Physiotherapy clinics and the firms that hire equipment to their patients need a tabletop passive motion machine for the hand and wrist. After surgery or injury it opens and closes a resting hand slowly, for hours a day, so that the joints do not stiffen. The fingertips must follow the natural spiral of a closing fist. The first version does the full fist. A wrist attachment will follow and must fit the same drive.

The machine must serve either hand. A therapist sets it up with one hand tool and carries it between rooms. The patient must be able to stop it with the free hand, even if its software fails. It must not let the hand drop when power is lost. It works indoors, touches skin and is wiped down daily.

It is a premium product: safety and fit come before price, but waste is not welcome. The maker is a small builder of rehabilitation equipment. Two fitters assemble in batches, and large production tooling cannot be paid back at this volume.

| Need | Target or limit |
|---|---|
| Yearly volume | 400 |
| Turn of the drive from open hand to full fist | 255° |
| Fingertips to centre of swing | about 90 mm open, under 50 mm in the fist |
| Adjustment for finger length | at least 25 mm |
| Speed | up to 7.3°/s |
| Drive effort | 5 N m rated, 8 N m peak |
| Fingertip force | 55 N with the hand open; never above 150 N |
| Weight carried | hand 0.56 kg, forearm 30 N |
| Forearm support | 100 mm fore and aft; angle set to within 10° |
| Stop control | reaches 1.2 m |
| Supply | 230 V, 50 W, class II, type BF |
| Size, limb attachments off, cord unplugged | 400 × 480 × 340 mm |
| Mass | 10 kg at most |

**Design reasoning**

**1. What the hand asks of the drive**

At 92 mm from the axis, 55 N at the fingertips needs 55 × 0.092 = 5.1 N m, which agrees with the 5 N m rating. The hand's weight adds little: 0.56 × 9.81 × 0.092 = 0.5 N m. The harder load is sideways. The fingers lie 105 mm beside any arm that swings past the hand, so 55 N also twists that arm with 5.8 N m. I check the force path at 125 N too, my estimate of the most the drive can give.

**2. A spiral from one motor**

A plain swinging arm keeps its radius, but the fingertips must come in from 92 to 42 mm. A second motor on the arm could do that, at the price of wires to a turning link and a second force limit. Instead, a slider on the arm is drawn inward by a wire rope that wraps round a fixed cam, and a spring returns it. One motor then sets both motions, and the arm carries no wiring.

The stroke is 72.5 mm. The fingertips sit 40.5 mm above the slider's line of travel, so the radius ends at √(10² + 40.5²) = 42 mm. The slotted bracket gives fingers 32 mm of adjustment. The outer 20 mm or so of the slot is kept for the wrist attachment.

**3. Either hand from one tower**

Two mirrored machines would double the stock. I bring one shaft out of both faces of a tower, and the arm's hub fits either end. Only the cams and finger bars are handed: both cams stay on the machine, and both bars are supplied. The hub and finger bar screws take the 2 mm driver stowed on the tower.

The shaft stands 198 mm above the table. The arm frame's far corner swings at 145 mm, which leaves 19 mm over the 34 mm deck. A free hand lying there could be crushed: ISO 13854 asks for 100 mm, and a shaft 81 mm higher would make the machine 379 mm tall, over the 340 mm limit. The gap misses that by 81 mm, so before release a guard must keep hands out from under the arm, on both sides of the tower. Its form has still to be worked out: it must clear the arm's whole swing, the strapped hand and the cradle, leave no new trap at its own edges, and stay within the size limit. The model has no guard yet. The slider also closes to 8 mm from the hub, where the same standard asks 25 for a finger; the arm needs a cover there too.

**4. Holding the hand without a brake**

A 28 mm planetary gearmotor gives 0.6 N m at 60 rpm, an eighth of what is needed. A longer planetary train would reach the torque but could be driven back, so it would need a brake. A single-start worm and 48-tooth wheel solve both problems:

- Speed: 60 / 48 = 1.25 rpm, or 7.5°/s.
- Torque: 0.6 × 48 × 0.4 efficiency = 11.5 N m.
- Lead angle: atan(3.93 / (π × 16)) = 4.5°, low enough to hold with normal greased friction.

The motor hangs below the gearcase, in height that the shaft needs anyway, so the tower stays narrow.

The wheel sits on a hollow quill in two 6804 bearings, 93 mm between centres. With 55 N at the fingers the near one carries 55 × 256.5 / 93 = 152 N, a small load for its size. The 10 mm shaft sees 55 × 158 mm = 8.7 N m at its circlip groove, or 100 MPa. It is hardened 420 stainless.

**5. Force limits that do not trust software**

A potentiometer geared to the quill knows the angle at power-up, so the machine never has to search for a reference with a hand strapped in. It also sets the motor's current limit in hardware: 8 N m with the hand open, falling to 2.3 N m in the fist. The fall is needed because the rope draws in up to 21 mm per radian there, which leaves the fingers a lever of 40.5 − 21 = 19.5 mm. So 2.3 / 0.0195 = 118 N.

The stop key clears a latch that drops the motor relay, and so does unplugging the cord. Steel pins stop the shaft 3° beyond each end of its travel.

**6. An arm that bears the twist**

Two 8 mm rods, 20 mm apart, turn 5.8 N m into 289 N on each long ball bush, against 431 N allowed running. At 125 N it is 656 N, against 784 N at rest. A third bush steadies the slider in pitch. Two 4 × 12 mm side bars, welded to the hub and both end plates, close the frame. They are notched for the hub, and at the 125 N extreme I estimate 240 MPa at the notch. That is past the yield of 304 (about 210 MPa), so a 304 bar could bend with a hand strapped in. The bars are therefore duplex stainless 1.4462, which yields at 450 MPa or more, 1.9 times the estimate. The hub is reamed and broached after welding, so distortion is cut away.

The 6 mm finger bar bends over 93.5 mm: 125 N gives 11.7 N m and about 560 MPa, or 580 with the bar's twist. Annealed 304 would yield even at 55 N (247 MPa), so the bar is hardened 420. The rope needs about 155 N (fingers, spring and friction) and bears 400 N.

**7. Supporting the forearm**

A hexagon bar slides 112 mm in a socket and carries a strut and a padded cradle. Plain friction clamps could creep under a resting arm, so each pivot has 60 radial teeth, which gives 6° steps. The forearm asks for up to 30 N × 160 mm = 4.8 N m, or 7.2 N m with all its weight at the cradle's end, 80 mm further out. With 700 N in the knob's stud the teeth hold 700 × 1.73 × 9.75 mm = 11.8 N m before friction. One turn of the knob frees them.

**8. Housing and chassis for 400 a year**

A moulding tool for a shell this size would not pay back. Folded 1 mm steel weighs 2.5 times as much as 3 mm ABS. I vacuum form one ABS skin, with at least 2.5° of draft on its outer walls. The chassis is 2 mm steel; a 3 mm base plate alone would add 0.9 kg. A steel yoke backs the handle and hooks round the flanges' necks, so the skin does not carry the machine alone.

**Making**

- Sheet steel: laser cut, folded and zinc plated; sockets welded to the base plate.
- Gearcase: milled, with one bore for both bearing housings, which keeps the bearings in line.
- Housings, flanges, hub and bosses: turned. Slider, bracket, cams and saddle: milled.
- Worm: threaded, induction hardened and ground.
- Finger and palm bars: bent soft, then hardened.
- Hand control case: injection moulded, since its tools are small.
- Bought: gearmotor, throated bronze wheel, bearings, ball bushes, potentiometer, medical transformer, inlet, connectors, knobs, handle, feet, glove.

**Wiring**

Mains runs along one side of the base and low voltage along the other. A boot encloses the inlet's tabs. The panel's leads have service loops so that it can be wired in front of the shell.

**Assembly and service**

1. Build the gearbox on the bench and bolt it to the upright.
2. Fit the transformer, and the main board on its hatch. Test the open chassis and set the current trimmers against a torque gauge.
3. Lower the shell and screw it on from below. Wire and fit the panel.
4. Push the shaft through. The tower could not pass over it, so it goes in after the shell. Add flanges and cams.
5. Weld the arm frame with duplex filler and finish it, then fit spring, slider and rods. Slide the arm onto its key.
6. Add finger bar, palm bar, glove, cradle and hand control. Calibrate angle and force on both sides.

For service the board comes out from below on its hatch.

**Check against the brief**

| Target | Verdict |
|---|---|
| 400 a year | Met: no large moulding tool |
| Either hand, one tool | Met: 2 mm driver and hand knobs |
| 255° turn | Met: 255°, stops 3° beyond |
| Fingertip distance | Met: 72 to 101 mm open, by finger length; 41 to 45 mm in the fist |
| Finger adjustment | Met: 32 mm |
| 7.3°/s | Met: 7.5°/s at the motor's rated speed |
| 5 / 8 N m | Met only while closing from the open hand: 11.5 N m available, limited to 8. The 8 is missed while opening (6.2 at most, as the spring helps), and both are missed in the fist (2.3 N m or less, since 5 N m there would press with 256 N); the buyer must be asked whether that will do |
| 55 N, hand open | Met within the peak while closing: at the longest setting, 101 mm, 8 N m gives 79 N; the 5 N m rating alone gives 50 N there. While opening, 6.2 N m less 0.6 for the hand leaves just 55 N, so the limit's tolerance must be worked out |
| Never above 150 N | To be tested; estimated 125 N with the trimmers freshly set |
| Hand 0.56 kg, forearm 30 N | Met: 0.6 of 5 N m at the longest setting; 4.8 of 11.8 N m, or 7.2 with all the weight at the cradle's end |
| Forearm support | Met: 112 mm, 6° steps |
| Stop reach | Met: 1.5 m cord |
| Stop despite software; hold without power | To be tested |
| Safety of a free hand under the arm | Missed: 19 mm over the deck where 100 mm is asked; it needs the guard |
| 230 V, 50 W | Met: 50 VA transformer, about 5 W at the motor |
| Class II, type BF | To be tested |
| Size | Met without the guard: 345 × 428 × 298 mm; to be checked with it, as the arm swings out past the front |
| Mass | To be weighed: 8 kg budgeted, estimated nearer 9, and the guard comes on top |
| Wrist attachment | Room is left for it; not yet designed |
| Skin contact, daily wiping | Not shown: felt, foam and fabric cannot be wiped clean, so they need wipeable covers or washable spares; skin contact to be tested to ISO 10993 |
| Hours of use a day | Not shown: wear of motor, worm wheel and rope has to be worked out |

Two weak points stay open:

- The return spring is slim enough to pass through the hub, and its fatigue margin is only about 8%. It needs an endurance test and a set replacement interval.
- The current limit leaves little in hand over the drive's idle current, so each machine needs its trimmers set. If the idle current falls by 0.015 A as the drive runs in, the fist gains 0.6 N m, or 31 N, and 125 N becomes 156 N. The circuit must correct for that drift.

Before release the machine needs its guard and the cover at the hub, and the arm frame a proof test with 125 N at the fingers.

design.py (build123d, millimetres) builds the pieces and their assembly, and ends with product, the parts list, where each made piece names the folder of its shop programs. Its other words: bodies: what moves as one, the first standing still; joins: how the copies of a body hold; joints: a tree, each at 0 in the pose drawn; stops: copies that meet at the end of a range; couples: gears, screws, belts and cables; followers: pushed along until they touch; springs: their two ends; cables: drawn only; order: each copy with the way it comes from, and how far; show: about six seconds of the product at work; beside: lies by the product; slings: cloth or cord fast to two bodies; carries: the load of its use; yearly: how many are made in a year; spec: the ratings, loads, sizes and flows of such a product; drives: what moves each axis; tools: tool points with their payload. Part 1 of 4:

FILE: design.py
"""Tabletop hand and wrist passive motion machine.

One worm drive turns a shaft that comes out of both faces of a tower. The sliding arm on the
shaft carries the finger bar; a cable that wraps round a fixed cam draws the bar inward as the
arm turns, so that it follows the spiral of a closing fist.
"""
import math

from build123d import *


# ---- General
SHAFT_Z = 198
LEAD_IN = 0.5  # chamfer of seats, spigots and shaft ends
GRIP = 0.02  # interference of pressed pins and keys
PITCH = {3: 0.5, 4: 0.7, 5: 0.8, 6: 1.0}
CLEAR = {3: 3.4, 4: 4.5, 5: 5.5, 6: 6.6}
SHEET = 2  # chassis steel
CSK_D, CSK_LAND, CSK_SUNK = 7.5, 0.45, 0.1  # head of a DIN 965 M4 screw, and how far it lies under the face
CSK_SINK = CSK_D + 2 * (CSK_LAND + CSK_SUNK)

# ---- Shell: one vacuum-formed skin; side outlines are (x, z, radius)
WALL = 3
RIM_Z, DECK_Z, TOP_Z = 7, 34, 260
BASE_HALF, TOWER_HALF = 190, 64
FRONT_X, REAR_X = 70, -266
TOWER_DRAFT, BASE_DRAFT = 2.5, 3
LEDGE_Z, HEEL_Z = 120, 66
CREST = [(62.5, 128, 16), (49, TOP_Z, 14), (-47, TOP_Z, 105), (-176, 172, 330)]
DECK = [(100, DECK_Z), (-97, DECK_Z, 60), (-178, 69, 90), (-300, 30)]
EDGE_R, ROOT_R, FRONT_CORNER_R, REAR_CORNER_R = 8, 12, 28, 18
POCKET_FOOT, POCKET_SLOPE, POCKET_LEN, POCKET_HALF = (-222, 88), 39, 172, 47
POCKET_R, POCKET_EDGE_R = 6, 5
RECESS = [(90, 128), (90, 280), (44.5, 280), (50.4, 135.8)]
RECESS_X, RECESS_HALF, RECESS_LEAN, RECESS_R = 49.5, 41, 30, 4
NECK_HOLE = 52  # 1 clear of the flange's neck all round
NOTCH_W = 20
BOSS_HOLE, STUD_HOLE = 12, 8
WINDOW_W, WINDOW_H, WINDOW_R = 51, 72, 4.5  # behind the connector panel
BLOCK_LEN, BLOCK_W, BLOCK_H = 26, 14, 13  # glued fixing blocks
BLOCK_X, BLOCK_Y = (28, -100), 100
BATTEN_W, BATTEN_T = 10, 8
PILOT_29, PILOT_35 = 2.3, 2.8  # for 2.9 and 3.5 thread-forming screws

# ---- Handle, and the yoke that backs it and takes the load to the flanges once the shell gives
HANDLE_X, HANDLE_PITCH = 14, 96
HANDLE_LEN, HANDLE_W, HANDLE_H, HANDLE_BAR = 114, 24, 38, 11
YOKE_W, YOKE_HALF, YOKE_EYE = 30, 56.5, 65

# ---- Hex driver, stowed in the ledge of the tall end
DRIVER_AT = (57.3, -37.5, 135)
DRIVER_D, DRIVER_AF, DRIVER_LEN, BLADE_AF, BLADE_LEN, BLADE_HOLE = 16, 14.5, 78, 2, 60, 2.6
DRIVER_EYE, DRIVER_EYE_AT = 3.5, 70

# ---- Connector panel
PANEL_Z, PANEL_W, PANEL_H, PANEL_T, PANEL_R = 70, 72, 86, 2, 4
PANEL_SCREWS = (61, 74)
INLET_AT, INLET_CUT = (10, -9), (27.5, 47.5)  # IEC 60320 C18 snap-in inlet
ROCKER_TILT = 9
BOOT_FROM, BOOT_TO, BOOT_WALL, BOOT_STRETCH, BOOT_NECK, MAINS_LEAD = -11, -50, 1.6, 1.4, 10, 3  # over the inlet's tabs
GX_AT, GX_HOLE = (-15, 25), 16.2  # GX16 socket

# ---- Chassis
FOOT_H, FOOT_SEAT = 10, 2.8
PLATE_TOP = FOOT_H + SHEET
PLATE_HALF, PLATE_FRONT, PLATE_REAR, PLATE_FRONT_R, PLATE_REAR_R = 185.5, 65.5, -261.5, 25, 15
FEET = [(x, y) for x in (42, -240) for y in (-140, 140)]
CLINCH_HOLE, STANDOFF_HOLE, STANDOFF_LEN = 5.4, 4.2, 12
UPRIGHT_HALF, UPRIGHT_TOP, UPRIGHT_HEM = 29, 228, 18
UPRIGHT_DEEP, UPRIGHT_SLIM = 62, 24
TOE_FROM, TOE_LEN, TOE_HOLE_Y, TOE_PITCH = 10, 20, 43, 32
TRANSFORMER_X, TRANSFORMER_D, TRANSFORMER_H = -116, 80, 35
TRANSFORMER_PAD, PAD_SQUEEZE = 1.5, 0.25
BOARD_X, BOARD_L, BOARD_W, BOARD_T, BOARD_HOLES = -214, 80, 100, 1.6, (70, 90)
HATCH_L, HATCH_W, HATCH_R, HATCH_PITCH, HATCH_PLAY = 94, 132, 5, (70, 118), 2  # the board comes out from below on it
HEADERS = {"Supply": (2, 30), "Motor": (2, 8), "Sensor": (3, -9), "Control": (5, -28)}  # ways, y
HEADER_X, HEADER_PITCH = 33, 2.5  # JST XH
CLIP_X, CLIP_Y, CLIP_REACH = -86, 60, 11
SERVICE_LOOP_X = 46  # the panel's leads turn back here, which leaves them the length to wire it in front of the shell

# ---- Sockets for the cradle's sliding bar
TUBE_D, TUBE_WALL = 18, 3
TUBE_PLAY, TUBE_GUIDE = 0.2, 36  # the hexagon in the mouth: with its knob eased the bar rolls 1.7 degrees at most
TUBE_BORE = 14.5  # behind the hexagon, clear of the bar's corners
CAP_DRAIN = 4  # a cap on each side socket stops the bar 25 short of the wiring; the plating bath drains through it
TUBE_Z = PLATE_TOP + TUBE_D / 2
SIDE_MOUTH, SIDE_TUBE, SIDE_BOSS_AT = 189, 100, 13
END_MOUTH, END_TUBE, END_BOSS_AT, END_Y, END_BOSS_RISE = -267, 130, 25, 166, 30
BOSS_D, BOSS_SEAT, BOSS_LEN, BOSS_FLAT = 10, 8, 8, 12
KNOB_D, KNOB_H, KNOB_STUD = 30, 18, 25
KNOB_DISH = (17, 1.2)  # in the face of every knob

# ---- Worm drive
# The case is packed with 25 g of synthetic gear grease. Sealed bearings and the quill's collar, close in its bore, keep it in.
MODULE, WHEEL_TEETH, WHEEL_W, PRESSURE_ANGLE, BACKLASH = 1.25, 48, 14, 20, 0.08
WHEEL_D, WHEEL_RIM, WHEEL_HUB_D = 63.5, 10, 34
WORM_PITCH_D, WORM_TIP_TOOL, WORM_FLOAT = 16, 1.0, 0.1
WORM_LEAD = math.pi * MODULE
WORM_X = -(MODULE * WHEEL_TEETH + WORM_PITCH_D) / 2
WORM_THREAD, WORM_NECK_D, WORM_SHOULDER, TANG_END, TANG_W = 13, 12.5, 19, 30.5, 3.9
SMALL_BEARING = (10, 22, 6, 13.8)  # 6900: bore, outside, width, inner ring
MAIN_BEARING = (20, 32, 7, 23.8)  # 6804
CASE_REAR, CASE_FRONT, CASE_HALF, CASE_RISE, CASE_R, CASE_BORE = -66, 40, 18, 40, 12, 65
CASE_PCD, CASE_REAR_HOLES, CASE_THREAD, WORM_RELIEF = 72, (22, 40), 9.5, 18
MOUNT_D, MOUNT_T, MOUNT_BORE, MOUNT_HOLES, MOUNT_SINK, MOUNT_WELL = 54, 14, 18, (37, 26), 8, 6
DOG_D, DOG_LEN, DOG_BORE, DOG_SLOT, DOG_SLOT_DEEP, DOG_FROM, DOG_SCREW_AT = 14, 23, 12, 4, 5, 5, 5.5
MOTOR_D, MOTOR_GEAR, MOTOR_CAN, MOTOR_BOSS, MOTOR_PCD = 28, 33, 38, 16, 22
MOTOR_SHAFT, MOTOR_SHAFT_LEN, MOTOR_FLAT, MOTOR_FLAT_LEN, MOTOR_THREAD = 6, 16, 5.5, 12, 5
HOUSING_D, HOUSING_T, SPIGOT_LEN, SNOUT_D, SNOUT_LEN = 80, 5, 3, 50, 35
HOUSING_BORE, LIP_D, SEAT_FROM, SEAT_LEN, SNOUT_THREAD = 34, 28, 25, 7.1, 12.5
QUILL_D, QUILL_HALF, QUILL_RELIEF, QUILL_FIT, COLLAR_D, COLLAR_END = 22, 52, 13, 20, 26, 25
SEAL_D, SEAL_END = HOUSING_BORE - 0.6, 23
# A pin in the quill's collar meets one of two in the sensor housing at each end of the shaft's travel.
PIN_D, STOP_PIN_LEN, STOP_PIN_AT, STOP_PIN_SEAT, QUILL_PIN_LEN, QUILL_PIN_FROM, QUILL_PIN_Z = 5, 12, 22, 6, 16, 9, 11.5
JOURNAL_FROM = CASE_HALF + SEAT_FROM
WHEEL_KEY, SHAFT_KEY, END_KEY = (4, 10, 2.5, 1.8), (3, 16, 1.8, 1.4), (3, 14, 1.8, 1.4)  # DIN 6885: b, l, t1, t2
WHEEL_CLIP = (21, 1.2, 2.8, 4.2, 4, 3.6, 2)  # DIN 471 22 x 1.2: groove, t, back, lug, lug width, gap, hole
SHAFT_CLIP = (9.6, 1, 1.8, 3.3, 3, 2.4, 1.5)  # DIN 471 10 x 1
GUIDE_BUSH = (10, 14, 10)

# ---- Angle sensor
SENSOR_MODULE, PINION_TEETH, SENSOR_TEETH, PINION_W, PINION_GRIP = 1, 30, 42, 6, 0.05
SENSOR_DROP = SENSOR_MODULE * (PINION_TEETH + SENSOR_TEETH) / 2
SENSOR_W, SENSOR_HUB_D, SENSOR_HUB_LEN, SENSOR_SCREW_AT = 5, 19, 11, 8
SENSOR_WINDOW = (6, 15, 12)  # from, to, distance of its floor from the axis
SPACER_D, SPACER_LEN = 8, 20
POT_D, POT_LEN, POT_BUSH, POT_BUSH_LEN, POT_SHAFT, POT_SHAFT_LEN, POT_FLAT = 20, 8, 9, 6, 6, 20, 4.5
POT_PEG_AT, POT_PEG = 8, 2

# ---- Output shaft, flanges and cams
SHAFT_D, SHAFT_HALF, END_KEY_AT = 10, 99, 91
SHAFT_FLAT, HUB_SPACER = (6, 0.5), (10.2, 16, 30)  # a seat for the hub's set screw, and the sleeve that the hub stops on
FLANGE_D, FLANGE_T, NECK_LEN, FLANGE_PILOT, FLANGE_BORE = 55, 9, 20, 2, 18
FLANGE_RECESS = (22, 22)
FLANGE_PCD, FLANGE_THREAD = 41, 9.5
FLANGE_FACE = CASE_HALF + SNOUT_LEN + NECK_LEN + FLANGE_T
CAM_R, CAM_W, CAM_T, CAM_TRACK, CAM_DROOP = 20, 19, 8, 5, 27
CAM_SCREW_AT, CAM_SCREW_DROOP = 17, 36
LOBE_DROOP, LOBE_R = 45, 8  # the track's two ends bend the rope round 24 times its steel core
LAST_LOBE_AT = 12.5  # the rope comes onto this end in the fist; close to the shaft, it leaves the fingers a lever of 19 or more
CAM_SCREWS, LOBES = ([(side * radius * math.cos(math.radians(droop)), -radius * math.sin(math.radians(droop))) for side, (radius, droop) in zip((1, -1), pair)]
                     for pair in (2 * [(CAM_SCREW_AT, CAM_SCREW_DROOP)], [(CAM_R, LOBE_DROOP), (LAST_LOBE_AT, CAM_SCREW_DROOP)]))

# ---- Sliding arm: u runs out along the arm, v across it
ARM_Y, ARM_DROOP = -105, 30
FIST_RANGE, OVERRUN = (-30, 225), 3  # the full fist, from the arm level; the stop pins stand a little beyond it
SHAFT_RANGE = (FIST_RANGE[0] - OVERRUN - ARM_DROOP, FIST_RANGE[1] + OVERRUN - ARM_DROOP)
# The slider rests on the nose plate up to 0 degrees. The cam then takes up 28 at 90, 55 at 150 and all of its stroke at 198,
# which leaves the post 8 short of the hub.
STROKE = 72.5
SLIDE_RATE = STROKE / SHAFT_RANGE[1]
HUB_D, HUB_LEN, HUB_SCREW_AT, SPRING_HOLE = 19, 44, 13.5, 12.5
CABLE_D, CABLE_AT, CABLE_V, EYE_GROOVE = 1, 20, 14.5, (1.2, 0.6)  # 7 x 19 rope, 0.7 of steel in white nylon, 400 N
CRIMP_AT, CRIMP_D, CRIMP_LEN = 13.2, 3, 4  # the sleeves and end stops, as pressed
FRAME_TAIL, FRAME_NOSE, FRAME_HALF = -33, 137, 14
BAR_T, BAR_TOP, BAR_H = 4, -7, 12
TENON_H, TENON_PLAY = 7, 0.1  # the side bars stand in notches of the end plates
END_T, END_MARGIN, END_R = 5, 8, 1.5
ROD_D, ROD_PITCH = 8, 20
# With 55 N at the fingers the slide has 6 N of friction. The spring gives 7.2 to 16.5 N, and at its weak end the slider's weight adds 1.3.
# Its 295 to 670 MPa reach 35% of the wire's strength, and in the fist its coils keep the gaps of EN 13906-1.
SPRING_D, SPRING_WIRE, SPRING_COILS, SPRING_FREE = 11.2, 0.9, 41, 180
# Each rod takes 5.25 times the force at the fingers, on a long ball bush that bears 431 N running and 784 at rest.
LONG_BUSH, HEEL_BUSH = (8, 15, 45), (8, 15, 24)
POST_LEN, LEG_LEN = LONG_BUSH[2], LONG_BUSH[2] + HEEL_BUSH[2]
SEAT_FLOOR = 1.5  # stops the bushes, and keeps the spring off the upper one's seal
SLIDER_W, HEAD_TOP, LEG_TOP, LEG_BOTTOM = 18, 17, -11, -29
SLIDER_U = FRAME_NOSE - POST_LEN
BUSH_BOND, BUSH_FLOAT = 0.04, 0.1  # the bushes are bonded; the upper one sets in a wider seat with the slider on its rods, so it takes their pitch
SLIDER_SEATS, ROD_WAY = [(0, LONG_BUSH[1] + BUSH_FLOAT, POST_LEN), (-ROD_PITCH, LONG_BUSH[1] + BUSH_BOND, LEG_LEN)], 8.5
ANCHOR_FROM, ANCHOR_TO, ANCHOR_W, ANCHOR_T, ANCHOR_SCREWS, STUD_U = -26, 60, 18, 4, (15, 38), 4
ANCHOR_PAD, STUD_LEN = 2, 25  # the stem is thicker under the bracket, where the stud prises it against the first screw
POST_TOP = HEAD_TOP - ANCHOR_PAD
TEE_W, TEE_LEN, TEE_R, EAR_W, EAR_DROP = 46, 9, 5, 6, 5
BRACKET_FROM, BRACKET_TO, BRACKET_W, BRACKET_T = -49, 29, 23, 9
SLOT_FROM, SLOT_TO, SLOT_W = -33, 25, 5.2
GUIDE_FROM, GUIDE_TO, GUIDE_DROP, GUIDE_PLAY = -31, 11, 3, 0.2  # 18 of the guides flank the anchor plate at the shortest reach
FINGER_BAR_U = -39
THUMB_NUT_D, THUMB_NUT_H, THUMB_NECK, THUMB_THREAD, STUD_SEAT = 20, 13, 4, 7.5, 4.96

# ---- Finger bar: (x, y, bend radius) from its seat in the bracket outward
BAR_D = 6
FINGER_BAR = [(0, 10), (0, -28, 8), (-50, -55, 7), (2, -66, 20), (23, -89, 30), (29, -129, 60), (13, -165)]
# It climbs between its first two bends, and so passes the palm bar, its holders and its sleeve by 11 or more at every reach.
# So it is handed: the other face of the tower takes its mirror image, and the two rings go over with the glove.
FINGER_RISE, FINGERTIPS = 15, (25.5, -105)
RIGHT_BAR_AT = (-215, 345)
FINGER_FLAT = (8, 0.5)  # for the set screw
RING_BORE, RING_CORD = 5, 3.5
FINGER_RINGS = [(2, 0.95), (5, 0.4)]  # straight, and the share of its length

# ---- Glove, as a hand fills it: sections (x, y, z, half width, half depth) about the hub's middle, from the cuff to the fingers
GLOVE_SECTIONS = [(-72, -88, -10, 27, 21), (-45, -91, -3, 27, 18.5), (-20, -95, 3.5, 30, 15.5), (0, -99, 5.6, 32, 14.5), (22, -105, 7, 39, 13), (42, -109, 6, 42, 10.5)]
GLOVE_T, CUFF_SEAM_X, THUMB_HOLE = 1.2, -45, (-20, -128, -6, 26)  # x, y, z, diameter
THUMB_SLIT = 1.5  # it fits either hand: the other thumb's opening lies shut
STALL_D, STALL_FROM, STALL_Z, STALL_TIP = 18, 26, 6, 6
STALLS = [(71, -80), (81, -99), (84, -119), (83, -138)]  # (u, y) at which the bar crosses each finger
FINGER_LOOP_W, FINGER_LOOP_T = 12, 1.2
FINGER_LOOP = [28, ((BAR_D + FINGER_LOOP_T) / 2, 180), 14, (2.5, 70), 2.8, (2.5, -70), 8]  # wide enough for the bar to cross it aslant

# ---- Palm bar and its strap
PALM_COLLAR_D, PALM_COLLAR_LEN, PALM_STUB, PALM_GROOVE = 20, 17, 16, (8, 4.4)
# Two dry bushes carry the overhung bar: 125 N on the sleeve puts 50 MPa on their ends, and they bear 140 swinging and 250 at rest.
PALM_BUSH_D, PALM_BUSH_LENS, PALM_FLANGE = 8, (8, 6), (12, 1)  # the front one has a flange
PALM_SEAT = PALM_COLLAR_LEN + PALM_FLANGE[1] - sum(PALM_BUSH_LENS)
PALM_RELIEF, PALM_FLOAT = (7.2, 2), 0.1  # behind the bushes; it is too narrow for the snap ring to leave its groove
SNAP_WIRE, SNAP_GAP, SNAP_GROOVE, SNAP_GROOVE_R = 0.8, 1.5, 5.2, 0.5  # DIN 7993 A6
SNAP_AT = PALM_SEAT - SNAP_GROOVE_R
PALM_JOURNAL, PALM_JOURNAL_END = BAR_D - 0.05, PALM_COLLAR_LEN + PALM_FLANGE[1]  # ground
PALM_DROP, PALM_BEND, PALM_SLANT, PALM_KNEE, PALM_LEN = 17, 6.5, 70, 23.5, 135
HOLDER_AT, HOLDER_W, HOLDER_T, HOLDER_SLOT, HOLDER_SLOT_V, HOLDER_BAR = (37, 116), 22, 5, (17, 2.5), 6, 2.5
HOLDER_R, PALM_RING_AT = 7, 122
SLEEVE_D, SLEEVE_LEN = 16, 67
WEBBING_W, WEBBING_T = 16, 1.5
# A band is a list of straight lengths and (radius, angle) turns of its middle line.
HOLDER_FOLD = (HOLDER_T + WEBBING_T) / 2
PALM_HEM = [(28.6, -35), (5, 35), 3.2, (5, -50), 2]
PALM_STRAP = [*PALM_HEM, (HOLDER_FOLD, -180), 3, (27, 90), 18.5, (27, 90), 3, (HOLDER_FOLD, -180), 3, (30, -90), 22, (60, -6), 62]
PALM_TAB = (22, 1.5)  # length and thickness of the hook tape under the strap's free end, which grips its loop face

# ---- Cradle and its strut
HEX_AF, HEX_LEN, HEX_OUT = 12, 170, 19
# The knob's stud runs in a sunk track, one for each end socket; its end stops the bar until the knob is backed off.
DRAW_RANGE, TRACK_W, TRACK_DEEP, TRACK_ANGLES = (-1, 111), 10, 1, (0, -120)
LUG_W, LUG_H, LUG_T, PIVOT_Z = 18, 9, 8, 42
STRUT_D, STRUT_LEN, STRUT_RISE, EYE_D, EYE_W, EYE_BORE, EYE_SEAT = 10, 160, 32, 25, 14, 6.4, 10
# Each knob draws a ring of radial teeth on its eye into one on a boss: 700 N in the stud holds 11.8 N m before friction, and a forearm asks for 4.8, or 7.2 with all its weight at the cradle's end.
# A turn of the knob frees them. The swivel has a ring on each side, for the left and the right hand.
ROSETTE_D, ROSETTE_BORE, ROSETTE_TEETH, ROSETTE_ANGLE, ROSETTE_TIP, ROSETTE_LIFT = 22, 17, 60, 60, 0.3, 0.8
ROSETTE_PROUD, TILT_BOSS_T = 0.75, 3.75  # from the face behind a ring to the middle of its teeth
PILOT_D, PILOT_LEN, BOSS_BOND = 12, 4, 0.04
SMALL_KNOB_D, SMALL_KNOB_H, SMALL_KNOB_STUD = 25, 15, 20
SADDLE_LEN, SADDLE_HALF, CHEEK_T, CHEEK_DROP, SADDLE_UNDER, SADDLE_RISE, SADDLE_PITCH = 26, 13, 9, 9, 13.5, 21, 14
CRADLE_Y, CRADLE_R, CRADLE_T, CRADLE_LEN, CRADLE_ARC, CRADLE_CORNER = -190, 64, 1.5, 160, 42, 22
CRADLE_TILT = 4
PAD_T, PAD_LEN, PAD_ARC, PAD_CORNER, PAD_PIPING = 5, 170, 52, 28, 7
STRAP_X, STRAP_W, STRAP_T, STRAP_PIPING, STRAP_POINT, STRAP_TIP_R = 43, 34, 3, 5, 34, 5
STRAP_UNDER = CRADLE_R + CRADLE_T + STRAP_T / 2
STRAP = [8, (17, 80), 3, (STRAP_UNDER, 102), 3, (23, 86), 3, (78, 85), 3, (30, 46), 64]
TAB_W, TAB_T = 42, 2
TAB_STITCHES, STITCH_W, STITCH_DEEP = (34, 18), 1, 0.25
LOOP_WIRE, LOOP_W, LOOP_SPAN, LOOP_LEAN, LOOP_TAB_W = 3, 45, 18, 70, 30
LOOP_FOLD = (LOOP_WIRE + WEBBING_T) / 2
LOOP_TAB = [14, (LOOP_FOLD, 215), 3.4, (3, -35), 4.5]

# ---- Hand control: (x, half width, radius) from the cord end to the head
CONTROL = [(-80, 31, 12), (14, 31, 12), (24, 42, 12), (80, 42, 12)]
CONTROL_AT = (-130, 250)
CONTROL_BACK, CONTROL_FRONT, CONTROL_WALL, CONTROL_DRAFT = 23, 11, 2, 2
CONTROL_BACK_R, CONTROL_FRONT_R, CONTROL_LIP = 7, 3, (0.9, 1.5)
CONTROL_SCREWS = [(x, side * y) for x, y in ((-68, 16), (-25.5, 21), (68, 29)) for side in (-1, 1)]
CONTROL_BOSS, CONTROL_WELL, CORD_D, CORD_HOLE = 6, 6.4, 6, 8
# The cord is 1.5 m long, so that the stop key reaches the patient's free hand. Its slack lies in a hank on the deck behind the tower
HANK_AT, HANK_R, HANK_PITCH, HANK_FROM, HANK_TO = (-45, 128), 42, 6.5, 45, 3 * 360 + 270
CONTROL_BOARD = [(-75, 25, 8), (22, 25, 2), (28, 35, 2), (75, 35, 8)]
CONTROL_HEADER_X = -63
KEYS = [(x, y) for x in (-16, -35, -54) for y in (-13, 0, 13)] + [(68, y) for y in (-19.5, -6.5, 6.5, 19.5)]
STOP_KEY, START_KEY = 3, 5
KEY_D, KEY_HOLE, KEY_SKIRT, KEY_PROUD, KEY_GAP, SWITCH_H = 7.6, 8, 11, 1, 0.3, 1.9
KEY_WEB, KEY_PLUNGER = 0.5, 6  # 80 Shore A: the web gives and the plunger doesn't, so the switch clicks while the key still stands proud
DISPLAY_X, DISPLAY_WINDOW, DISPLAY_SIZE = 44, (14, 54), (28, 66)
OVERLAY_T, OVERLAY_MARGIN = 0.3, 4.5
KEEPER_AT, KEEPER_W, KEEPER_T, KEEPER_Y, KEEPER_SLOT = 82, 20, 1.2, 36, (24, 8)
KEEPER_HALF = [8, (2.5, 180), 1.4, (15, 90), 25.2, (4, 90)]
KEEPER = [*KEEPER_HALF, 64, *KEEPER_HALF[::-1]]
BUCKLE_LEN, BUCKLE_SOCKET, BUCKLE_W, BUCKLE_H = 42, 27, 26, 7.5


def sin(degrees):
    return math.sin(math.radians(degrees))


def cos(degrees):
    return math.cos(math.radians(degrees))


def tan(degrees):
    return math.tan(math.radians(degrees))


def at(origin, toward, x=None):
    """A place whose z axis points the given way."""
    return Location(Plane(origin=origin, x_dir=x, z_dir=toward))


def grid(x_pitch, y_pitch):
    return [(i * x_pitch / 2, j * y_pitch / 2) for j in (-1, 1) for i in (-1, 1)]


def circle(diameter, count, first):
    return [(diameter / 2 * cos(first + i * 360 / count), diameter / 2 * sin(first + i * 360 / count)) for i in range(count)]


def front_x(z):
    return FRONT_X - (z - RIM_Z) * tan(TOWER_DRAFT)


def rear_x(z):
    return REAR_X + (z - RIM_Z) * tan(BASE_DRAFT)


# ---- Where the groups stand
SIDES = (-1, 1)
NEAR = at((0, 0, SHAFT_Z), (0, -1, 0), (1, 0, 0))  # on the shaft, z toward the arm
FAR = at((0, 0, SHAFT_Z), (0, 1, 0), (-1, 0, 0))
KEYED = NEAR * Rot(0, 0, 180 - ARM_DROOP)  # x along the keys, toward the arm's tail
WORM = Location((WORM_X, 0, SHAFT_Z))
MOTOR = WORM * Pos(0, 0, -CASE_RISE - MOUNT_T)
SENSOR = NEAR * Pos(0, -SENSOR_DROP, CASE_HALF + HOUSING_T + SPACER_LEN + SHEET)
PANEL = at((front_x(PANEL_Z), 0, PANEL_Z), (cos(TOWER_DRAFT), 0, sin(TOWER_DRAFT)), (0, 1, 0))
INLET = PANEL * Pos(*INLET_AT, PANEL_T)
GX = PANEL * Pos(*GX_AT)
HATCH = Location((BOARD_X, 0, FOOT_H - SHEET))
BOARD = HATCH * Pos(0, 0, STANDOFF_LEN)
POCKET = Location((POCKET_FOOT[0], 0, POCKET_FOOT[1]), (0, -POCKET_SLOPE, 0))
HANDSET = Location((*CONTROL_AT, CONTROL_BACK), 180)
SIDE_TUBES = [at((0, side * SIDE_MOUTH, TUBE_Z), (0, -side, 0), (0, 0, 1)) for side in SIDES]
END_TUBES = [at((END_MOUTH, side * END_Y, TUBE_Z), (1, 0, 0), (0, side * cos(END_BOSS_RISE), sin(END_BOSS_RISE))) for side in SIDES]
CLAMPS = [tube * at((0, 0, boss), (1, 0, 0), (0, 0, 1)) for tubes, boss in ((END_TUBES, END_BOSS_AT), (SIDE_TUBES, SIDE_BOSS_AT)) for tube in tubes]
BLOCK_WALL = WALL + (PLATE_TOP - RIM_Z) * tan(BASE_DRAFT)
BLOCKS = [Location((x, side * (BASE_HALF - BLOCK_WALL - BLOCK_W / 2), PLATE_TOP), (0, 0, 90 - side * 90)) for x in BLOCK_X for side in SIDES]
BLOCKS += [Location((REAR_X + BLOCK_WALL + BLOCK_W / 2, side * BLOCK_Y, PLATE_TOP), (0, 0, 90)) for side in SIDES]
TOE_X = CASE_REAR - SHEET + (TOE_FROM + UPRIGHT_DEEP) / 2
TOES = [(TOE_X + x, y) for x, y in grid(TOE_PITCH, 2 * TOE_HOLE_Y)]
CLIPS = [Location((CLIP_X, side * CLIP_Y, PLATE_TOP), (0, 0, side * 90)) for side in SIDES]
CLIP_SCREWS = [(CLIP_X, side * (CLIP_Y + CLIP_REACH)) for side in SIDES]
HATCH_SCREWS = [(BOARD_X + x, y) for x, y in grid(*HATCH_PITCH)]
ARM = Location((0, ARM_Y, SHAFT_Z), (0, ARM_DROOP, 0))
HUB = KEYED * Pos(0, 0, -ARM_Y)
SLIDER = ARM * Pos(SLIDER_U, 0, 0)
ANCHOR = SLIDER * Pos(0, 0, HEAD_TOP)
BRACKET = ANCHOR * Pos(STUD_U, 0, ANCHOR_T)
FINGERS = BRACKET * Pos(FINGER_BAR_U, 0, BRACKET_T / 2)
PALM = NEAR * Pos(0, 0, HUB_LEN / 2 - ARM_Y)
PALM_BAR = PALM * Pos(0, -PALM_DROP)
GLOVE = Location((0, ARM_Y, SHAFT_Z))
PIVOT_X = END_MOUTH - HEX_OUT + LUG_W / 2
STRUT_Y = -END_Y - LUG_T / 2 - 2 * ROSETTE_PROUD - EYE_W / 2
STRUT = Location((PIVOT_X, STRUT_Y, PIVOT_Z), (0, -STRUT_RISE, 0))
SADDLE = Location((PIVOT_X + STRUT_LEN * cos(STRUT_RISE), CRADLE_Y, PIVOT_Z + STRUT_LEN * sin(STRUT_RISE)), (0, -CRADLE_TILT, 0))
CHEEK_Y = STRUT_Y + EYE_W / 2 + ROSETTE_PROUD + TILT_BOSS_T - CRADLE_Y
CRADLE = SADDLE * Pos(0, 0, SADDLE_RISE + CRADLE_T + CRADLE_R)


# ---- Features that many pieces share
def outline(corners):
    """A sketch through (x, y) corners; a third number rounds its corner."""
    with BuildSketch() as sketch:
        Polygon(*[corner[:2] for corner in corners], align=None)
        for x, y, *radius in corners:
            if radius:
                fillet(sketch.vertices().sort_by_distance((x, y, 0))[0], radius[0])
    return sketch.sketch


def both_sides(half):
    """The corners of an outline that is symmetric about the x axis."""
    return [(x, -y, *radius) for x, y, *radius in half] + half[::-1]


def arch(half, foot, top, radius, lean=0):
    return outline([(-half, foot), (half, foot), (half - lean, top, radius), (lean - half, top, radius)])


def round_step(diameter, start, end, mode=Mode.ADD):
    with Locations((0, 0, (start + end) / 2)):
        Cylinder(diameter / 2, abs(end - start), mode=mode)


def bore(diameter, start, end):
    round_step(diameter, start, end, Mode.SUBTRACT)


def block(x, y, z, mode=Mode.ADD):
    with Locations((sum(x) / 2, sum(y) / 2, sum(z) / 2)):
        Box(abs(x[1] - x[0]), abs(y[1] - y[0]), abs(z[1] - z[0]), mode=mode)


def rims(part, *places):
    """The circular edges about the z axis at each (diameter, z)."""
    rounds = part.edges().filter_by(GeomType.CIRCLE)
    return [e for d, z in places for e in rounds if abs(e.radius - d / 2) < 0.001 and (e.arc_center - (0, 0, z)).length < 0.001]


def tapped(size, depth):
    """A blind thread, with its core hole two pitches deeper."""
    bore(size, 0, -depth)
    bore(size - PITCH[size], 0, -depth - 2 * PITCH[size])


def key_seat(key, shaft_d, middle):
    """A round-ended keyway on the +x side of a shaft."""
    width, length, depth, _ = key
    with Locations(at((shaft_d / 2 - depth, 0, middle), (1, 0, 0), (0, 0, 1))):
        block((width / 2 - length / 2, length / 2 - width / 2), (-width / 2, width / 2), (0, width), Mode.SUBTRACT)
        with GridLocations(length - width, 0, 2, 1):
            bore(width, 0, width)


def keyway(key, bore_d, start, end):
    """A broached keyway on the +x side of a bore."""
    block((0, bore_d / 2 + key[3]), (-key[0] / 2, key[0] / 2), (start, end), Mode.SUBTRACT)


def gear_outline(module, teeth):
    """Involute teeth, the first on the +x axis."""
    pitch = module * teeth / 2
    base, root, tip = pitch * cos(PRESSURE_ANGLE), pitch - 1.25 * module, pitch + module

    def involute(radius):
        roll = math.acos(min(1, base / radius))
        return math.degrees(math.tan(roll) - roll)

    def flank(radius, tooth, side):
        half = 90 / teeth - math.degrees(BACKLASH / 2 / pitch) + involute(pitch) - involute(radius)
        angle = tooth * 360 / teeth + side * half
        return radius * cos(angle), radius * sin(angle)

    with BuildSketch() as sketch:
        with BuildLine():
            for tooth in range(teeth):
                for side in SIDES:
                    ThreePointArc(*[flank(radius, tooth, side) for radius in (root, pitch, tip)])
                RadiusArc(flank(tip, tooth, -1), flank(tip, tooth, 1), -tip)
                RadiusArc(flank(root, tooth, 1), flank(root, tooth + 1, -1), -root)
        make_face()
    return sketch.sketch


def band_stations(steps):
    """Place, heading and run at the start of a band and after each of its steps."""
    point, heading, run = Vector(0, 0), 0, 0
    stations = [(point, heading, run)]
    for step in steps:
        radius, angle = step if isinstance(step, tuple) else (0, 0)
        chord = 2 * radius * sin(abs(angle) / 2) if radius else step
        point = point + Vector(cos(heading + angle / 2), sin(heading + angle / 2)) * chord
        heading += angle
        run += radius * math.radians(abs(angle)) if radius else step
        stations.append((point, heading, run))
    return stations


def after_steps(steps):
    point, heading, _ = band_stations(steps)[-1]
    return Location(point, heading)


def on_band(steps, run):
    """The place on a band's middle line, so far from its start."""
    stations = band_stations(steps)
    i = max(k for k in range(len(steps)) if stations[k][2] <= max(run, 0))
    part = run - stations[i][2]
    last = (steps[i][0], math.copysign(math.degrees(part / steps[i][0]), steps[i][1])) if isinstance(steps[i], tuple) else part
    return after_steps([*steps[:i], last])


def band_section(steps, thickness):
    """The edge view of a band that starts at the origin along +x."""
    stations = band_stations(steps)
    with BuildSketch() as sketch:
        with BuildLine():
            edges = [[point + Vector(-sin(heading), cos(heading)) * side * thickness / 2 for point, heading, _ in stations] for side in SIDES]
            for edge in edges:
                for step, start, end, (_, heading, _) in zip(steps, edge, edge[1:], stations):
                    if isinstance(step, tuple):
                        TangentArc(start, end, tangent=(cos(heading), sin(heading)))
                    else:
                        Line(start, end)
            Line(edges[0][0], edges[1][0])
            Line(edges[0][-1], edges[1][-1])
        make_face()
    return sketch.sketch


def rounded_corners(length, width, radius):
    """Points on the four corners of a rounded rectangle, in order."""
    return [[(i * (length / 2 - radius) + radius * cos(first + a), j * (width / 2 - radius) + radius * sin(first + a)) for a in range(0, 91, 15)]
            for i, j, first in ((1, 1, 0), (-1, 1, 90), (-1, -1, 180), (1, -1, 270))]


def trough(length, arc, outer_r, thickness, corner_r):
    """A round-cornered sheet, rolled about the x axis and hanging below it."""
    middle = outer_r - thickness / 2
    corners = rounded_corners(length, 2 * middle * math.radians(arc), corner_r)
    with BuildPart() as sheet:
        for depth in (outer_r / 3, outer_r + thickness):  # edges square to the sheet point at the axis
            with BuildSketch(Plane.XY.offset(-depth)):
                with BuildLine():
                    curves = [Edge.make_spline([(x, depth * math.tan(s / middle)) for x, s in corner], parameters=list(range(len(corner)))) for corner in corners]
                    add(curves)
                    for curve, following in zip(curves, curves[1:] + curves[:1]):
                        Line(curve @ 1, following @ 0)
                make_face()
        loft(ruled=True)
        with BuildSketch(Plane.YZ):
            Circle(outer_r)
            Circle(outer_r - thickness, mode=Mode.SUBTRACT)
        extrude(amount=length, both=True, mode=Mode.INTERSECT)
    return sheet.part


def rod_path(corners):
    """The middle line of a bent rod through (x, y, radius) corners."""
    with BuildLine() as path:
        FilletPolyline(*[corner[:2] for corner in corners], radius=[corner[2] for corner in corners[1:-1]])
    return path.wire()


def swept_round(path, diameter):
    with BuildPart() as rod:
        with BuildSketch(Plane(origin=path @ 0, z_dir=path % 0)):
            Circle(diameter / 2)
        sweep(path=path)
    return rod.part


# ---- Housing
def creases(part):
    """The edges above the table at which two faces meet at an angle."""
    faces = {}
    for face in part.faces():
        for edge in face.edges():
            faces.setdefault(edge, []).append(face)
    return [e for e, pair in faces.items() if len(pair) == 2 and (e @ 0.5).Z > 0 and pair[0].normal_at(e @ 0.5).get_angle(pair[1].normal_at(e @ 0.5)) > 10]


def tapering(half, z, draft, low=-30):
    """An end view that has the given half width at z and narrows upward."""
    return outline([(side * (half - (height - z) * tan(draft)), height) for side, height in ((1, low), (1, 300), (-1, 300), (-1, low))])


def inset(sketch, amount):
    return offset(sketch, -amount, kind=Kind.INTERSECTION, mode=Mode.PRIVATE) if amount else sketch


def shell_form(depth):
    """The solid that lies the given depth under the shell's outer skin."""
    low = -20
    side_view = [(front_x(low), low), (front_x(LEDGE_Z), LEDGE_Z, 16), *CREST, (rear_x(HEEL_Z), HEEL_Z, 40), (rear_x(low), low)]
    foot_x, foot_z = POCKET_FOOT
    head_x, head_z = foot_x + POCKET_LEN * cos(POCKET_SLOPE), foot_z + POCKET_LEN * sin(POCKET_SLOPE)
    lip_x, lip_z = foot_x - 60 * sin(POCKET_SLOPE + CONTROL_DRAFT), foot_z + 60 * cos(POCKET_SLOPE + CONTROL_DRAFT)
    pocket_view = [(head_x + (290 - head_z) * tan(4), 290), (head_x, head_z), POCKET_FOOT, (lip_x, lip_z), (lip_x, 290)]
    recess_plan = both_sides([(x, RECESS_HALF + (x - RECESS_X) * tan(RECESS_LEAN)) for x in (30, 100)])
    deck, tower, envelope, base = (inset(view, depth) for view in (
        outline([(DECK[0][0], low), *DECK, (DECK[-1][0], low)]), tapering(TOWER_HALF, SHAFT_Z, TOWER_DRAFT, 0),
        outline(side_view), tapering(BASE_HALF, RIM_Z, BASE_DRAFT)))
    pocket_side, pocket_end, recess_side, recess_top = (inset(view, -depth) for view in (
        outline(pocket_view), tapering(POCKET_HALF, SHAFT_Z, -TOWER_DRAFT / 2), outline(RECESS), outline(recess_plan)))
    with BuildPart() as form:
        extrude(Plane.XZ * deck, amount=220, both=True)
        extrude(Plane.YZ.offset(90) * tower, amount=380, dir=(-1, 0, 0))
        extrude(Plane.YZ.offset(85) * base, amount=370, dir=(-1, 0, 0), mode=Mode.INTERSECT)
        fillet([e for e in creases(form.part) if 50 < abs((e @ 0.5).Y) < 80 and (e @ 0.5).Z < 80 and abs((e % 0.5).X) > 0.5], ROOT_R + depth)
        extrude(Plane.XZ * envelope, amount=230, both=True, mode=Mode.INTERSECT)
        for end, radius in ((1, FRONT_CORNER_R), (-1, REAR_CORNER_R)):
            fillet([e for e in creases(form.part) if abs((e @ 0.5).Y) > 180 and abs((e % 0.5).Z) > 0.9 and end * (e @ 0.5).X > 0], radius - depth)
        fillet(creases(form.part), EDGE_R - depth)
        with BuildPart(mode=Mode.SUBTRACT) as pocket:  # for the hand control
            extrude(Plane.XZ * pocket_side, amount=70, both=True)
            extrude(Plane.YZ * pocket_end, amount=300, dir=(-1, 0, 0), mode=Mode.INTERSECT)
            fillet([e for e in pocket.edges() if (e @ 0.5).Z < 280 and (e @ 0.5).X > lip_x + 5], POCKET_R + depth)
        fillet(creases(form.part), POCKET_EDGE_R - depth)
        with BuildPart(mode=Mode.SUBTRACT) as recess:  # stiffens the tall end
            extrude(Plane.XZ * recess_side, amount=90, both=True)
            extrude(Plane.XY.offset(100) * recess_top, amount=200, dir=(0, 0, 1), taper=-TOWER_DRAFT, mode=Mode.INTERSECT)
            fillet([e for e in recess.edges() if (e @ 0.5).Z < 275 and (e @ 0.5).X < 85], RECESS_R + depth)
        fillet(creases(form.part), RECESS_R - depth)
    return form.part


def make_shell():
    outer, inner = shell_form(0), shell_form(WALL)
    with BuildPart() as shell:
        add(outer)
        split(bisect_by=Plane.XY.offset(RIM_Z), keep=Keep.TOP)
        add(inner, mode=Mode.SUBTRACT)
        with Locations(NEAR, FAR):
            bore(NECK_HOLE, TOWER_HALF - 10, TOWER_HALF + 10)
        for tube in SIDE_TUBES + END_TUBES:  # notches over the socket mouths
            with BuildSketch(Plane(origin=tube.position, x_dir=(0, 0, -1), z_dir=Plane(tube).z_dir)):
                SlotCenterPoint((TUBE_Z / 2, 0), (0, 0), NOTCH_W)
            extrude(amount=10, both=True, mode=Mode.SUBTRACT)
        with Locations(*CLAMPS[:2]):
            bore(STUD_HOLE, TUBE_D, 2 * TUBE_D)
        with Locations(*CLAMPS[2:]):
            bore(BOSS_HOLE, 0, TUBE_D)
        with Locations(*[(HANDLE_X, side * HANDLE_PITCH / 2, TOP_Z) for side in SIDES]):
            Hole(CLEAR[5] / 2, 2 * WALL)
        with Locations(DRIVER_AT):
            Hole(BLADE_HOLE / 2, BLADE_LEN)
        with BuildSketch(Plane(PANEL)):
            RectangleRounded(WINDOW_W, WINDOW_H, WINDOW_R)
            with GridLocations(*PANEL_SCREWS, 2, 2):
                Circle(CLEAR[3] / 2)
        extrude(amount=2 * WALL, both=True, mode=Mode.SUBTRACT)
        with BuildSketch(Plane(POCKET)):  # the keeper strap runs under the pocket's floor
            with Locations(*[(KEEPER_AT, side * KEEPER_Y) for side in SIDES]):
                SlotOverall(*KEEPER_SLOT)
        extrude(amount=WALL + 1, both=True, mode=Mode.SUBTRACT)
    return shell.part


def block_section():
    return [(-BLOCK_W / 2, 0), (BLOCK_W / 2, 0), (BLOCK_W / 2 - BLOCK_H * tan(BASE_DRAFT), BLOCK_H), (-BLOCK_W / 2, BLOCK_H)]


def make_fixing_block():
    with BuildPart() as part:  # glued inside the rim
        with BuildSketch(Plane.YZ):
            Polygon(*block_section(), align=None)
        extrude(amount=BLOCK_LEN / 2, both=True)
        Hole(PILOT_35 / 2)
    return part.part


def make_batten():
    with BuildPart() as part:  # glued behind the window
        Box(BATTEN_W, PANEL_H, BATTEN_T, align=(Align.CENTER, Align.CENTER, Align.MAX))
        with GridLocations(0, PANEL_SCREWS[1], 1, 2):
            Hole(PILOT_29 / 2)
    return part.part


def make_panel():
    with BuildPart() as part:
        with BuildSketch():
            RectangleRounded(PANEL_W, PANEL_H, PANEL_R)
            with Locations(INLET_AT):
                RectangleRounded(*INLET_CUT, 1, mode=Mode.SUBTRACT)
            with Locations(GX_AT):
                Circle(GX_HOLE / 2, mode=Mode.SUBTRACT)
            with GridLocations(*PANEL_SCREWS, 2, 2):
                Circle(CLEAR[3] / 2, mode=Mode.SUBTRACT)
        extrude(amount=PANEL_T)
    return part.part


YOKE_DROP = TOP_Z - WALL - SHAFT_Z


def yoke_leg():
    """A leg of the yoke as (x, z): from the end of its bend down round the flange's neck."""
    with BuildSketch() as leg:
        with Locations((0, -3 * SHEET)):
            Rectangle(YOKE_W, 2 * SHEET)
        with Locations((-HANDLE_X, -YOKE_DROP)):
            Circle(YOKE_EYE / 2)
        with BuildLine():
            shoulder = (-YOKE_W / 2, -4 * SHEET)
            reach = math.hypot(shoulder[0] + HANDLE_X, shoulder[1] + YOKE_DROP)
            touch = math.degrees(math.atan2(shoulder[1] + YOKE_DROP, shoulder[0] + HANDLE_X) + math.acos(YOKE_EYE / 2 / reach))
            Polyline(shoulder, (-HANDLE_X + YOKE_EYE / 2 * cos(touch), -YOKE_DROP + YOKE_EYE / 2 * sin(touch)),
                     (YOKE_W / 2, -YOKE_DROP), (YOKE_W / 2, shoulder[1]), close=True)
        make_face()
        with Locations((-HANDLE_X, -YOKE_DROP)):
            Circle(NECK_HOLE / 2, mode=Mode.SUBTRACT)
    return leg.sketch


def make_yoke():
    with BuildPart() as part:
        with BuildSketch(Plane.YZ):
            add(arch(YOKE_HALF, -YOKE_DROP, 0, 2 * SHEET))
            add(arch(YOKE_HALF - SHEET, -YOKE_DROP, -SHEET, SHEET), mode=Mode.SUBTRACT)
        extrude(amount=YOKE_W / 2, both=True)
        split(bisect_by=Plane.XY.offset(-2 * SHEET), keep=Keep.TOP)
        with BuildSketch(Plane.XZ.offset(YOKE_HALF - SHEET), Plane.XZ.offset(-YOKE_HALF)):
            add(yoke_leg())
        extrude(amount=SHEET)
        with GridLocations(0, HANDLE_PITCH, 1, 2):
            Hole(CLEAR[5] / 2, SHEET)
    return part.part


# ---- Chassis
def plate_holes():
    """Diameter and places of the base plate's holes."""
    return [(CLINCH_HOLE, FEET + HATCH_SCREWS + TOES + CLIP_SCREWS), (CLEAR[5], [(TRANSFORMER_X, 0)]),
            (CLEAR[4], [(place.position.X, place.position.Y) for place in BLOCKS])]


def make_base_plate():
    with BuildPart() as part:
        with BuildSketch():
            add(outline(both_sides([(PLATE_REAR, PLATE_HALF, PLATE_REAR_R), (PLATE_FRONT, PLATE_HALF, PLATE_FRONT_R)])))
            for diameter, places in plate_holes():
                with Locations(*places):
                    Circle(diameter / 2, mode=Mode.SUBTRACT)
            with Locations((BOARD_X, 0)):
                RectangleRounded(BOARD_L + 2 * HATCH_PLAY, BOARD_W + 2 * HATCH_PLAY, 2 * HATCH_PLAY, mode=Mode.SUBTRACT)
        extrude(amount=SHEET)
    return part.part


def make_hatch():
    with BuildPart() as part:
        with BuildSketch():
            RectangleRounded(HATCH_L, HATCH_W, HATCH_R)
            for diameter, pitch in ((CLEAR[4], HATCH_PITCH), (STANDOFF_HOLE, BOARD_HOLES)):
                with GridLocations(*pitch, 2, 2):
                    Circle(diameter / 2, mode=Mode.SUBTRACT)
        extrude(amount=SHEET)
    return part.part


TUBE_AF = HEX_AF + TUBE_PLAY


def socket_tube(length, boss_at):
    with BuildPart() as part:
        round_step(TUBE_D, 0, length)
        with BuildSketch():  # a flat faces the boss
            RegularPolygon(TUBE_AF / 2, 6, major_radius=False, rotation=30)
        extrude(amount=TUBE_GUIDE, mode=Mode.SUBTRACT)
        Cone(TUBE_BORE / 2, 0, TUBE_BORE / 2, align=(Align.CENTER, Align.CENTER, Align.MIN), mode=Mode.SUBTRACT)  # lead-in
        bore(TUBE_BORE, TUBE_GUIDE, length)
        block((BOSS_SEAT, TUBE_D), (-TUBE_D, TUBE_D), (boss_at - BOSS_FLAT / 2, boss_at + BOSS_FLAT / 2), Mode.SUBTRACT)
        with Locations(at((0, 0, boss_at), (1, 0, 0))):
            bore(CLEAR[6], 0, TUBE_D)
    return part.part


def make_side_socket():
    return socket_tube(SIDE_TUBE, SIDE_BOSS_AT)


def make_end_socket():
    return socket_tube(END_TUBE, END_BOSS_AT)


def make_socket_cap():
    with BuildPart() as part:
        round_step(TUBE_D, 0, SHEET)
        Hole(CAP_DRAIN / 2)
    return part.part


def make_clamp_boss():
    with BuildPart() as part:
        round_step(BOSS_D, 0, BOSS_LEN)
        chamfer(rims(part, (BOSS_D, BOSS_LEN)), LEAD_IN)
        Hole(3)  # M6
    return part.part


def make_upright():
    outer, top, hem = UPRIGHT_HALF + SHEET, UPRIGHT_TOP - PLATE_TOP, UPRIGHT_HEM - PLATE_TOP
    with BuildPart() as part:  # a channel with two toes
        with BuildSketch(Plane.XY.offset(hem)):
            add(outline(both_sides([(0, outer, 2 * SHEET), (UPRIGHT_DEEP, outer)])))
            add(outline(both_sides([(SHEET, UPRIGHT_HALF, SHEET), (UPRIGHT_DEEP, UPRIGHT_HALF)])), mode=Mode.SUBTRACT)
        extrude(amount=top - hem)
        with BuildSketch(Plane.XZ):
            Polygon((UPRIGHT_DEEP, 3 * hem), (UPRIGHT_DEEP, top), (UPRIGHT_SLIM, top), align=None)
        extrude(amount=outer, both=True, mode=Mode.SUBTRACT)
        with BuildSketch(Plane.YZ.offset(TOE_FROM)):
            add(outline([(UPRIGHT_HALF, hem), (UPRIGHT_HALF, 0, 2 * SHEET), (outer + TOE_LEN, 0), (outer + TOE_LEN, SHEET), (outer, SHEET, SHEET), (outer, hem)]))
            mirror(about=Plane.YZ)
        extrude(amount=UPRIGHT_DEEP - TOE_FROM)
        with Locations(*[(x - CASE_REAR + SHEET, y) for x, y in TOES]):
            Hole(CLEAR[4] / 2, hem)
        with Locations(Plane.YZ):
            with Locations(*[(y, SHAFT_Z - PLATE_TOP + z) for y, z in grid(*CASE_REAR_HOLES)]):
                Hole(CLEAR[4] / 2, SHEET)
    return part.part

def make_main_board():
    with BuildPart() as part:
        with BuildSketch():
            RectangleRounded(BOARD_L, BOARD_W, 2)
            with GridLocations(*BOARD_HOLES, 2, 2):
                Circle(1.6, mode=Mode.SUBTRACT)
        extrude(amount=BOARD_T)
    return part.part


# ---- Worm drive
WORM_BORE, WORM_BORE_END = SMALL_BEARING[1], WORM_SHOULDER + SMALL_BEARING[2]  # H7
WORM_SEAT = WORM_BORE - 0.02  # N7, for the upper bearing only


def make_gearcase():
    with BuildPart() as part:
        with BuildSketch():
            add(outline(both_sides([(CASE_REAR, CASE_RISE), (CASE_FRONT, CASE_RISE, CASE_R)])))
        extrude(amount=CASE_HALF, both=True)
        Hole(CASE_BORE / 2)
        chamfer(rims(part, (CASE_BORE, CASE_HALF), (CASE_BORE, -CASE_HALF)), LEAD_IN)
        with Locations(at((WORM_X, -CASE_RISE, 0), (0, -1, 0), (1, 0, 0))):
            CounterSinkHole(WORM_BORE / 2, WORM_BORE / 2 + LEAD_IN, CASE_RISE + WORM_SHOULDER, 90)
            bore(WORM_SEAT, 0, -CASE_RISE - WORM_BORE_END)
            bore(WORM_RELIEF, 0, -CASE_RISE - WORM_BORE_END - 2)
            with GridLocations(*MOUNT_HOLES, 2, 2):
                tapped(4, CASE_THREAD - 2)
        with Locations(Plane.XY.offset(CASE_HALF), Plane.YX.offset(CASE_HALF)):
            with PolarLocations(CASE_PCD / 2, 4, 45):
                tapped(4, CASE_THREAD)
        with Locations(at((CASE_REAR, 0, 0), (-1, 0, 0), (0, 0, 1))):
            with GridLocations(*CASE_REAR_HOLES, 2, 2):
                tapped(4, CASE_THREAD)
    return part.part


WORM_TIP_D, WORM_ROOT_D = WORM_PITCH_D + 2 * MODULE, WORM_PITCH_D - 2.5 * MODULE
WORM_JOURNALS = (SMALL_BEARING[0] + 0.01, SMALL_BEARING[0] - 0.02)  # the upper one slips into its bearing as the worm is wound into mesh


def make_worm():
    root, over, turns = WORM_ROOT_D / 2, WORM_TIP_D / 2 + 0.3, math.ceil(WORM_THREAD / WORM_LEAD) + 1
    mouth = WORM_TIP_TOOL / 2 + (over - root) * tan(PRESSURE_ANGLE)
    with BuildPart() as groove:
        with BuildLine() as helix:
            Helix(WORM_LEAD, WORM_LEAD, WORM_PITCH_D / 2)
        with BuildSketch(Plane.XZ):
            Polygon((root, -WORM_TIP_TOOL / 2), (over, -mouth), (over, mouth), (root, WORM_TIP_TOOL / 2), align=None)
        sweep(path=helix.line, is_frenet=True)
    with BuildPart() as part:  # single start, right hand
        round_step(WORM_JOURNALS[0], -TANG_END, 0)
        round_step(WORM_JOURNALS[1], 0, WORM_BORE_END)
        round_step(WORM_NECK_D, -WORM_SHOULDER, WORM_SHOULDER)
        round_step(WORM_TIP_D, -WORM_THREAD, WORM_THREAD)
        chamfer(rims(part, (WORM_JOURNALS[0], -TANG_END), (WORM_JOURNALS[1], WORM_BORE_END)), LEAD_IN)
        chamfer(rims(part, (WORM_TIP_D, -WORM_THREAD), (WORM_TIP_D, WORM_THREAD)), 2 * MODULE)
        for turn in range(-turns, turns):
            add(Pos(0, 0, turn * WORM_LEAD) * groove.part, mode=Mode.SUBTRACT)
        for side in SIDES:  # the tang
            block((-DOG_D, DOG_D), (side * TANG_W / 2, side * DOG_D), (-TANG_END, DOG_SLOT_DEEP - TANG_END), Mode.SUBTRACT)
    return part.part


def make_drive_dog():
    with BuildPart() as part:
        round_step(DOG_D, 0, DOG_LEN)
        bore(MOTOR_SHAFT, 0, DOG_BORE)
        chamfer(rims(part, (DOG_D, 0), (DOG_D, DOG_LEN), (MOTOR_SHAFT, 0)), LEAD_IN)
        block((-DOG_D, DOG_D), (-DOG_SLOT / 2, DOG_SLOT / 2), (DOG_LEN - DOG_SLOT_DEEP, DOG_LEN), Mode.SUBTRACT)
        with Locations(at((0, 0, DOG_SCREW_AT), (1, 0, 0))):
            bore(4, 0, DOG_D)  # M4
    return part.part


MOUNT_END = MOUNT_T + CASE_RISE - WORM_BORE_END - WORM_FLOAT


def make_motor_mount():
    spigot = WORM_BORE - 0.04
    with BuildPart() as part:  # its spigot keeps the worm's lower bearing in
        round_step(MOUNT_D, 0, MOUNT_T)
        round_step(spigot, MOUNT_T, MOUNT_END)
        Hole(MOTOR_BOSS / 2 + 0.05)
        bore(MOUNT_BORE, MOUNT_T - MOUNT_SINK, MOUNT_END)
        chamfer(rims(part, (MOUNT_D, 0), (MOUNT_D, MOUNT_T), (spigot, MOUNT_END), (MOTOR_BOSS + 0.1, 0)), LEAD_IN)
        with GridLocations(*MOUNT_HOLES, 2, 2):
            Hole(CLEAR[4] / 2)
        with PolarLocations(MOTOR_PCD / 2, 4, 0):
            bore(CLEAR[3], 0, MOUNT_T)
            bore(MOUNT_WELL, MOUNT_T - MOUNT_SINK, MOUNT_END)
    return part.part


def wheel_flank(z, side):
    """Three points, root to tip, of the flank that the worm leaves in the wheel's plane at z."""
    pitch, worm, hob = MODULE * WHEEL_TEETH / 2, WORM_PITCH_D / 2, WORM_TIP_D / 2 + 0.8 * MODULE
    root, tip = math.sqrt(hob**2 - z**2), worm - 1.5 * MODULE
    points = []
    for x in (root, (root + tip) / 2, tip):  # from the worm's axis
        reach = math.hypot(x, z)
        along = side * (WORM_LEAD / 4 + BACKLASH - (reach - worm) * tan(PRESSURE_ANGLE)) + MODULE / 2 * math.atan2(z, x)
        slope = -side * tan(PRESSURE_ANGLE) * x / reach - MODULE / 2 * z / reach**2
        contact = (worm - x) / slope
        points.append(Vector(pitch + worm - x, contact).rotate(Axis.Z, math.degrees((along - contact) / pitch)))
    return points


def make_worm_wheel():
    with BuildPart() as gap:
        for z in (-0.51 * WHEEL_RIM, -WHEEL_RIM / 4, 0, WHEEL_RIM / 4, 0.51 * WHEEL_RIM):
            with BuildSketch(Plane.XY.offset(z)):
                with BuildLine():
                    flanks = [ThreePointArc(*wheel_flank(z, side)) for side in SIDES]
                    for end in (0, 1):
                        Line(flanks[0] @ end, flanks[1] @ end)
                make_face()
        loft()
    with BuildPart() as part:  # throated, so that it bears on the worm along a line
        round_step(WHEEL_D, -WHEEL_RIM / 2, WHEEL_RIM / 2)
        Torus(-WORM_X, WORM_PITCH_D / 2 - MODULE, mode=Mode.SUBTRACT)
        with PolarLocations(0, WHEEL_TEETH, 180 / WHEEL_TEETH):
            add(gap.part, mode=Mode.SUBTRACT)
        round_step(WHEEL_HUB_D, -WHEEL_W / 2, WHEEL_W / 2)
        Hole(QUILL_D / 2)
        chamfer(rims(part, (QUILL_D, -WHEEL_W / 2), (QUILL_D, WHEEL_W / 2)), LEAD_IN)
        keyway(WHEEL_KEY, QUILL_D, -WHEEL_W, WHEEL_W)
    return part.part


def make_quill():
    journal = MAIN_BEARING[0] + 0.01
    with BuildPart() as part:  # the hollow shaft that carries the wheel
        round_step(journal, -QUILL_HALF, QUILL_HALF)
        round_step(QUILL_D - 0.02, -JOURNAL_FROM, WHEEL_W / 2)
        round_step(SEAL_D, WHEEL_W / 2, SEAL_END)
        round_step(COLLAR_D, SEAL_END, COLLAR_END)
        round_step(QUILL_D + PINION_GRIP, COLLAR_END, JOURNAL_FROM)  # the pinion is pressed on
        bore(COLLAR_D, -WHEEL_W / 2 - WHEEL_CLIP[1] - 0.1, -WHEEL_W / 2)
        round_step(WHEEL_CLIP[0], -WHEEL_W / 2 - WHEEL_CLIP[1] - 0.1, -WHEEL_W / 2)
        Hole(SHAFT_D / 2)
        bore(QUILL_RELIEF, -QUILL_HALF, QUILL_HALF - QUILL_FIT)
        bore(GUIDE_BUSH[1], -QUILL_HALF, GUIDE_BUSH[2] - QUILL_HALF)
        chamfer(rims(part, (journal, -QUILL_HALF), (journal, QUILL_HALF), (SHAFT_D, QUILL_HALF), (GUIDE_BUSH[1], -QUILL_HALF)), LEAD_IN)
        chamfer(rims(part, (QUILL_D - 0.02, -JOURNAL_FROM), (QUILL_D + PINION_GRIP, JOURNAL_FROM), (SEAL_D, SEAL_END)), 0.3)
        with Locations(at((0, 0, QUILL_PIN_Z), (-1, 0, 0))):
            bore(PIN_D - GRIP, QUILL_PIN_FROM - LEAD_IN, SEAL_D)
        key_seat(WHEEL_KEY, QUILL_D, 0)
        keyway(SHAFT_KEY, SHAFT_D, QUILL_HALF - QUILL_FIT, QUILL_HALF)
    return part.part
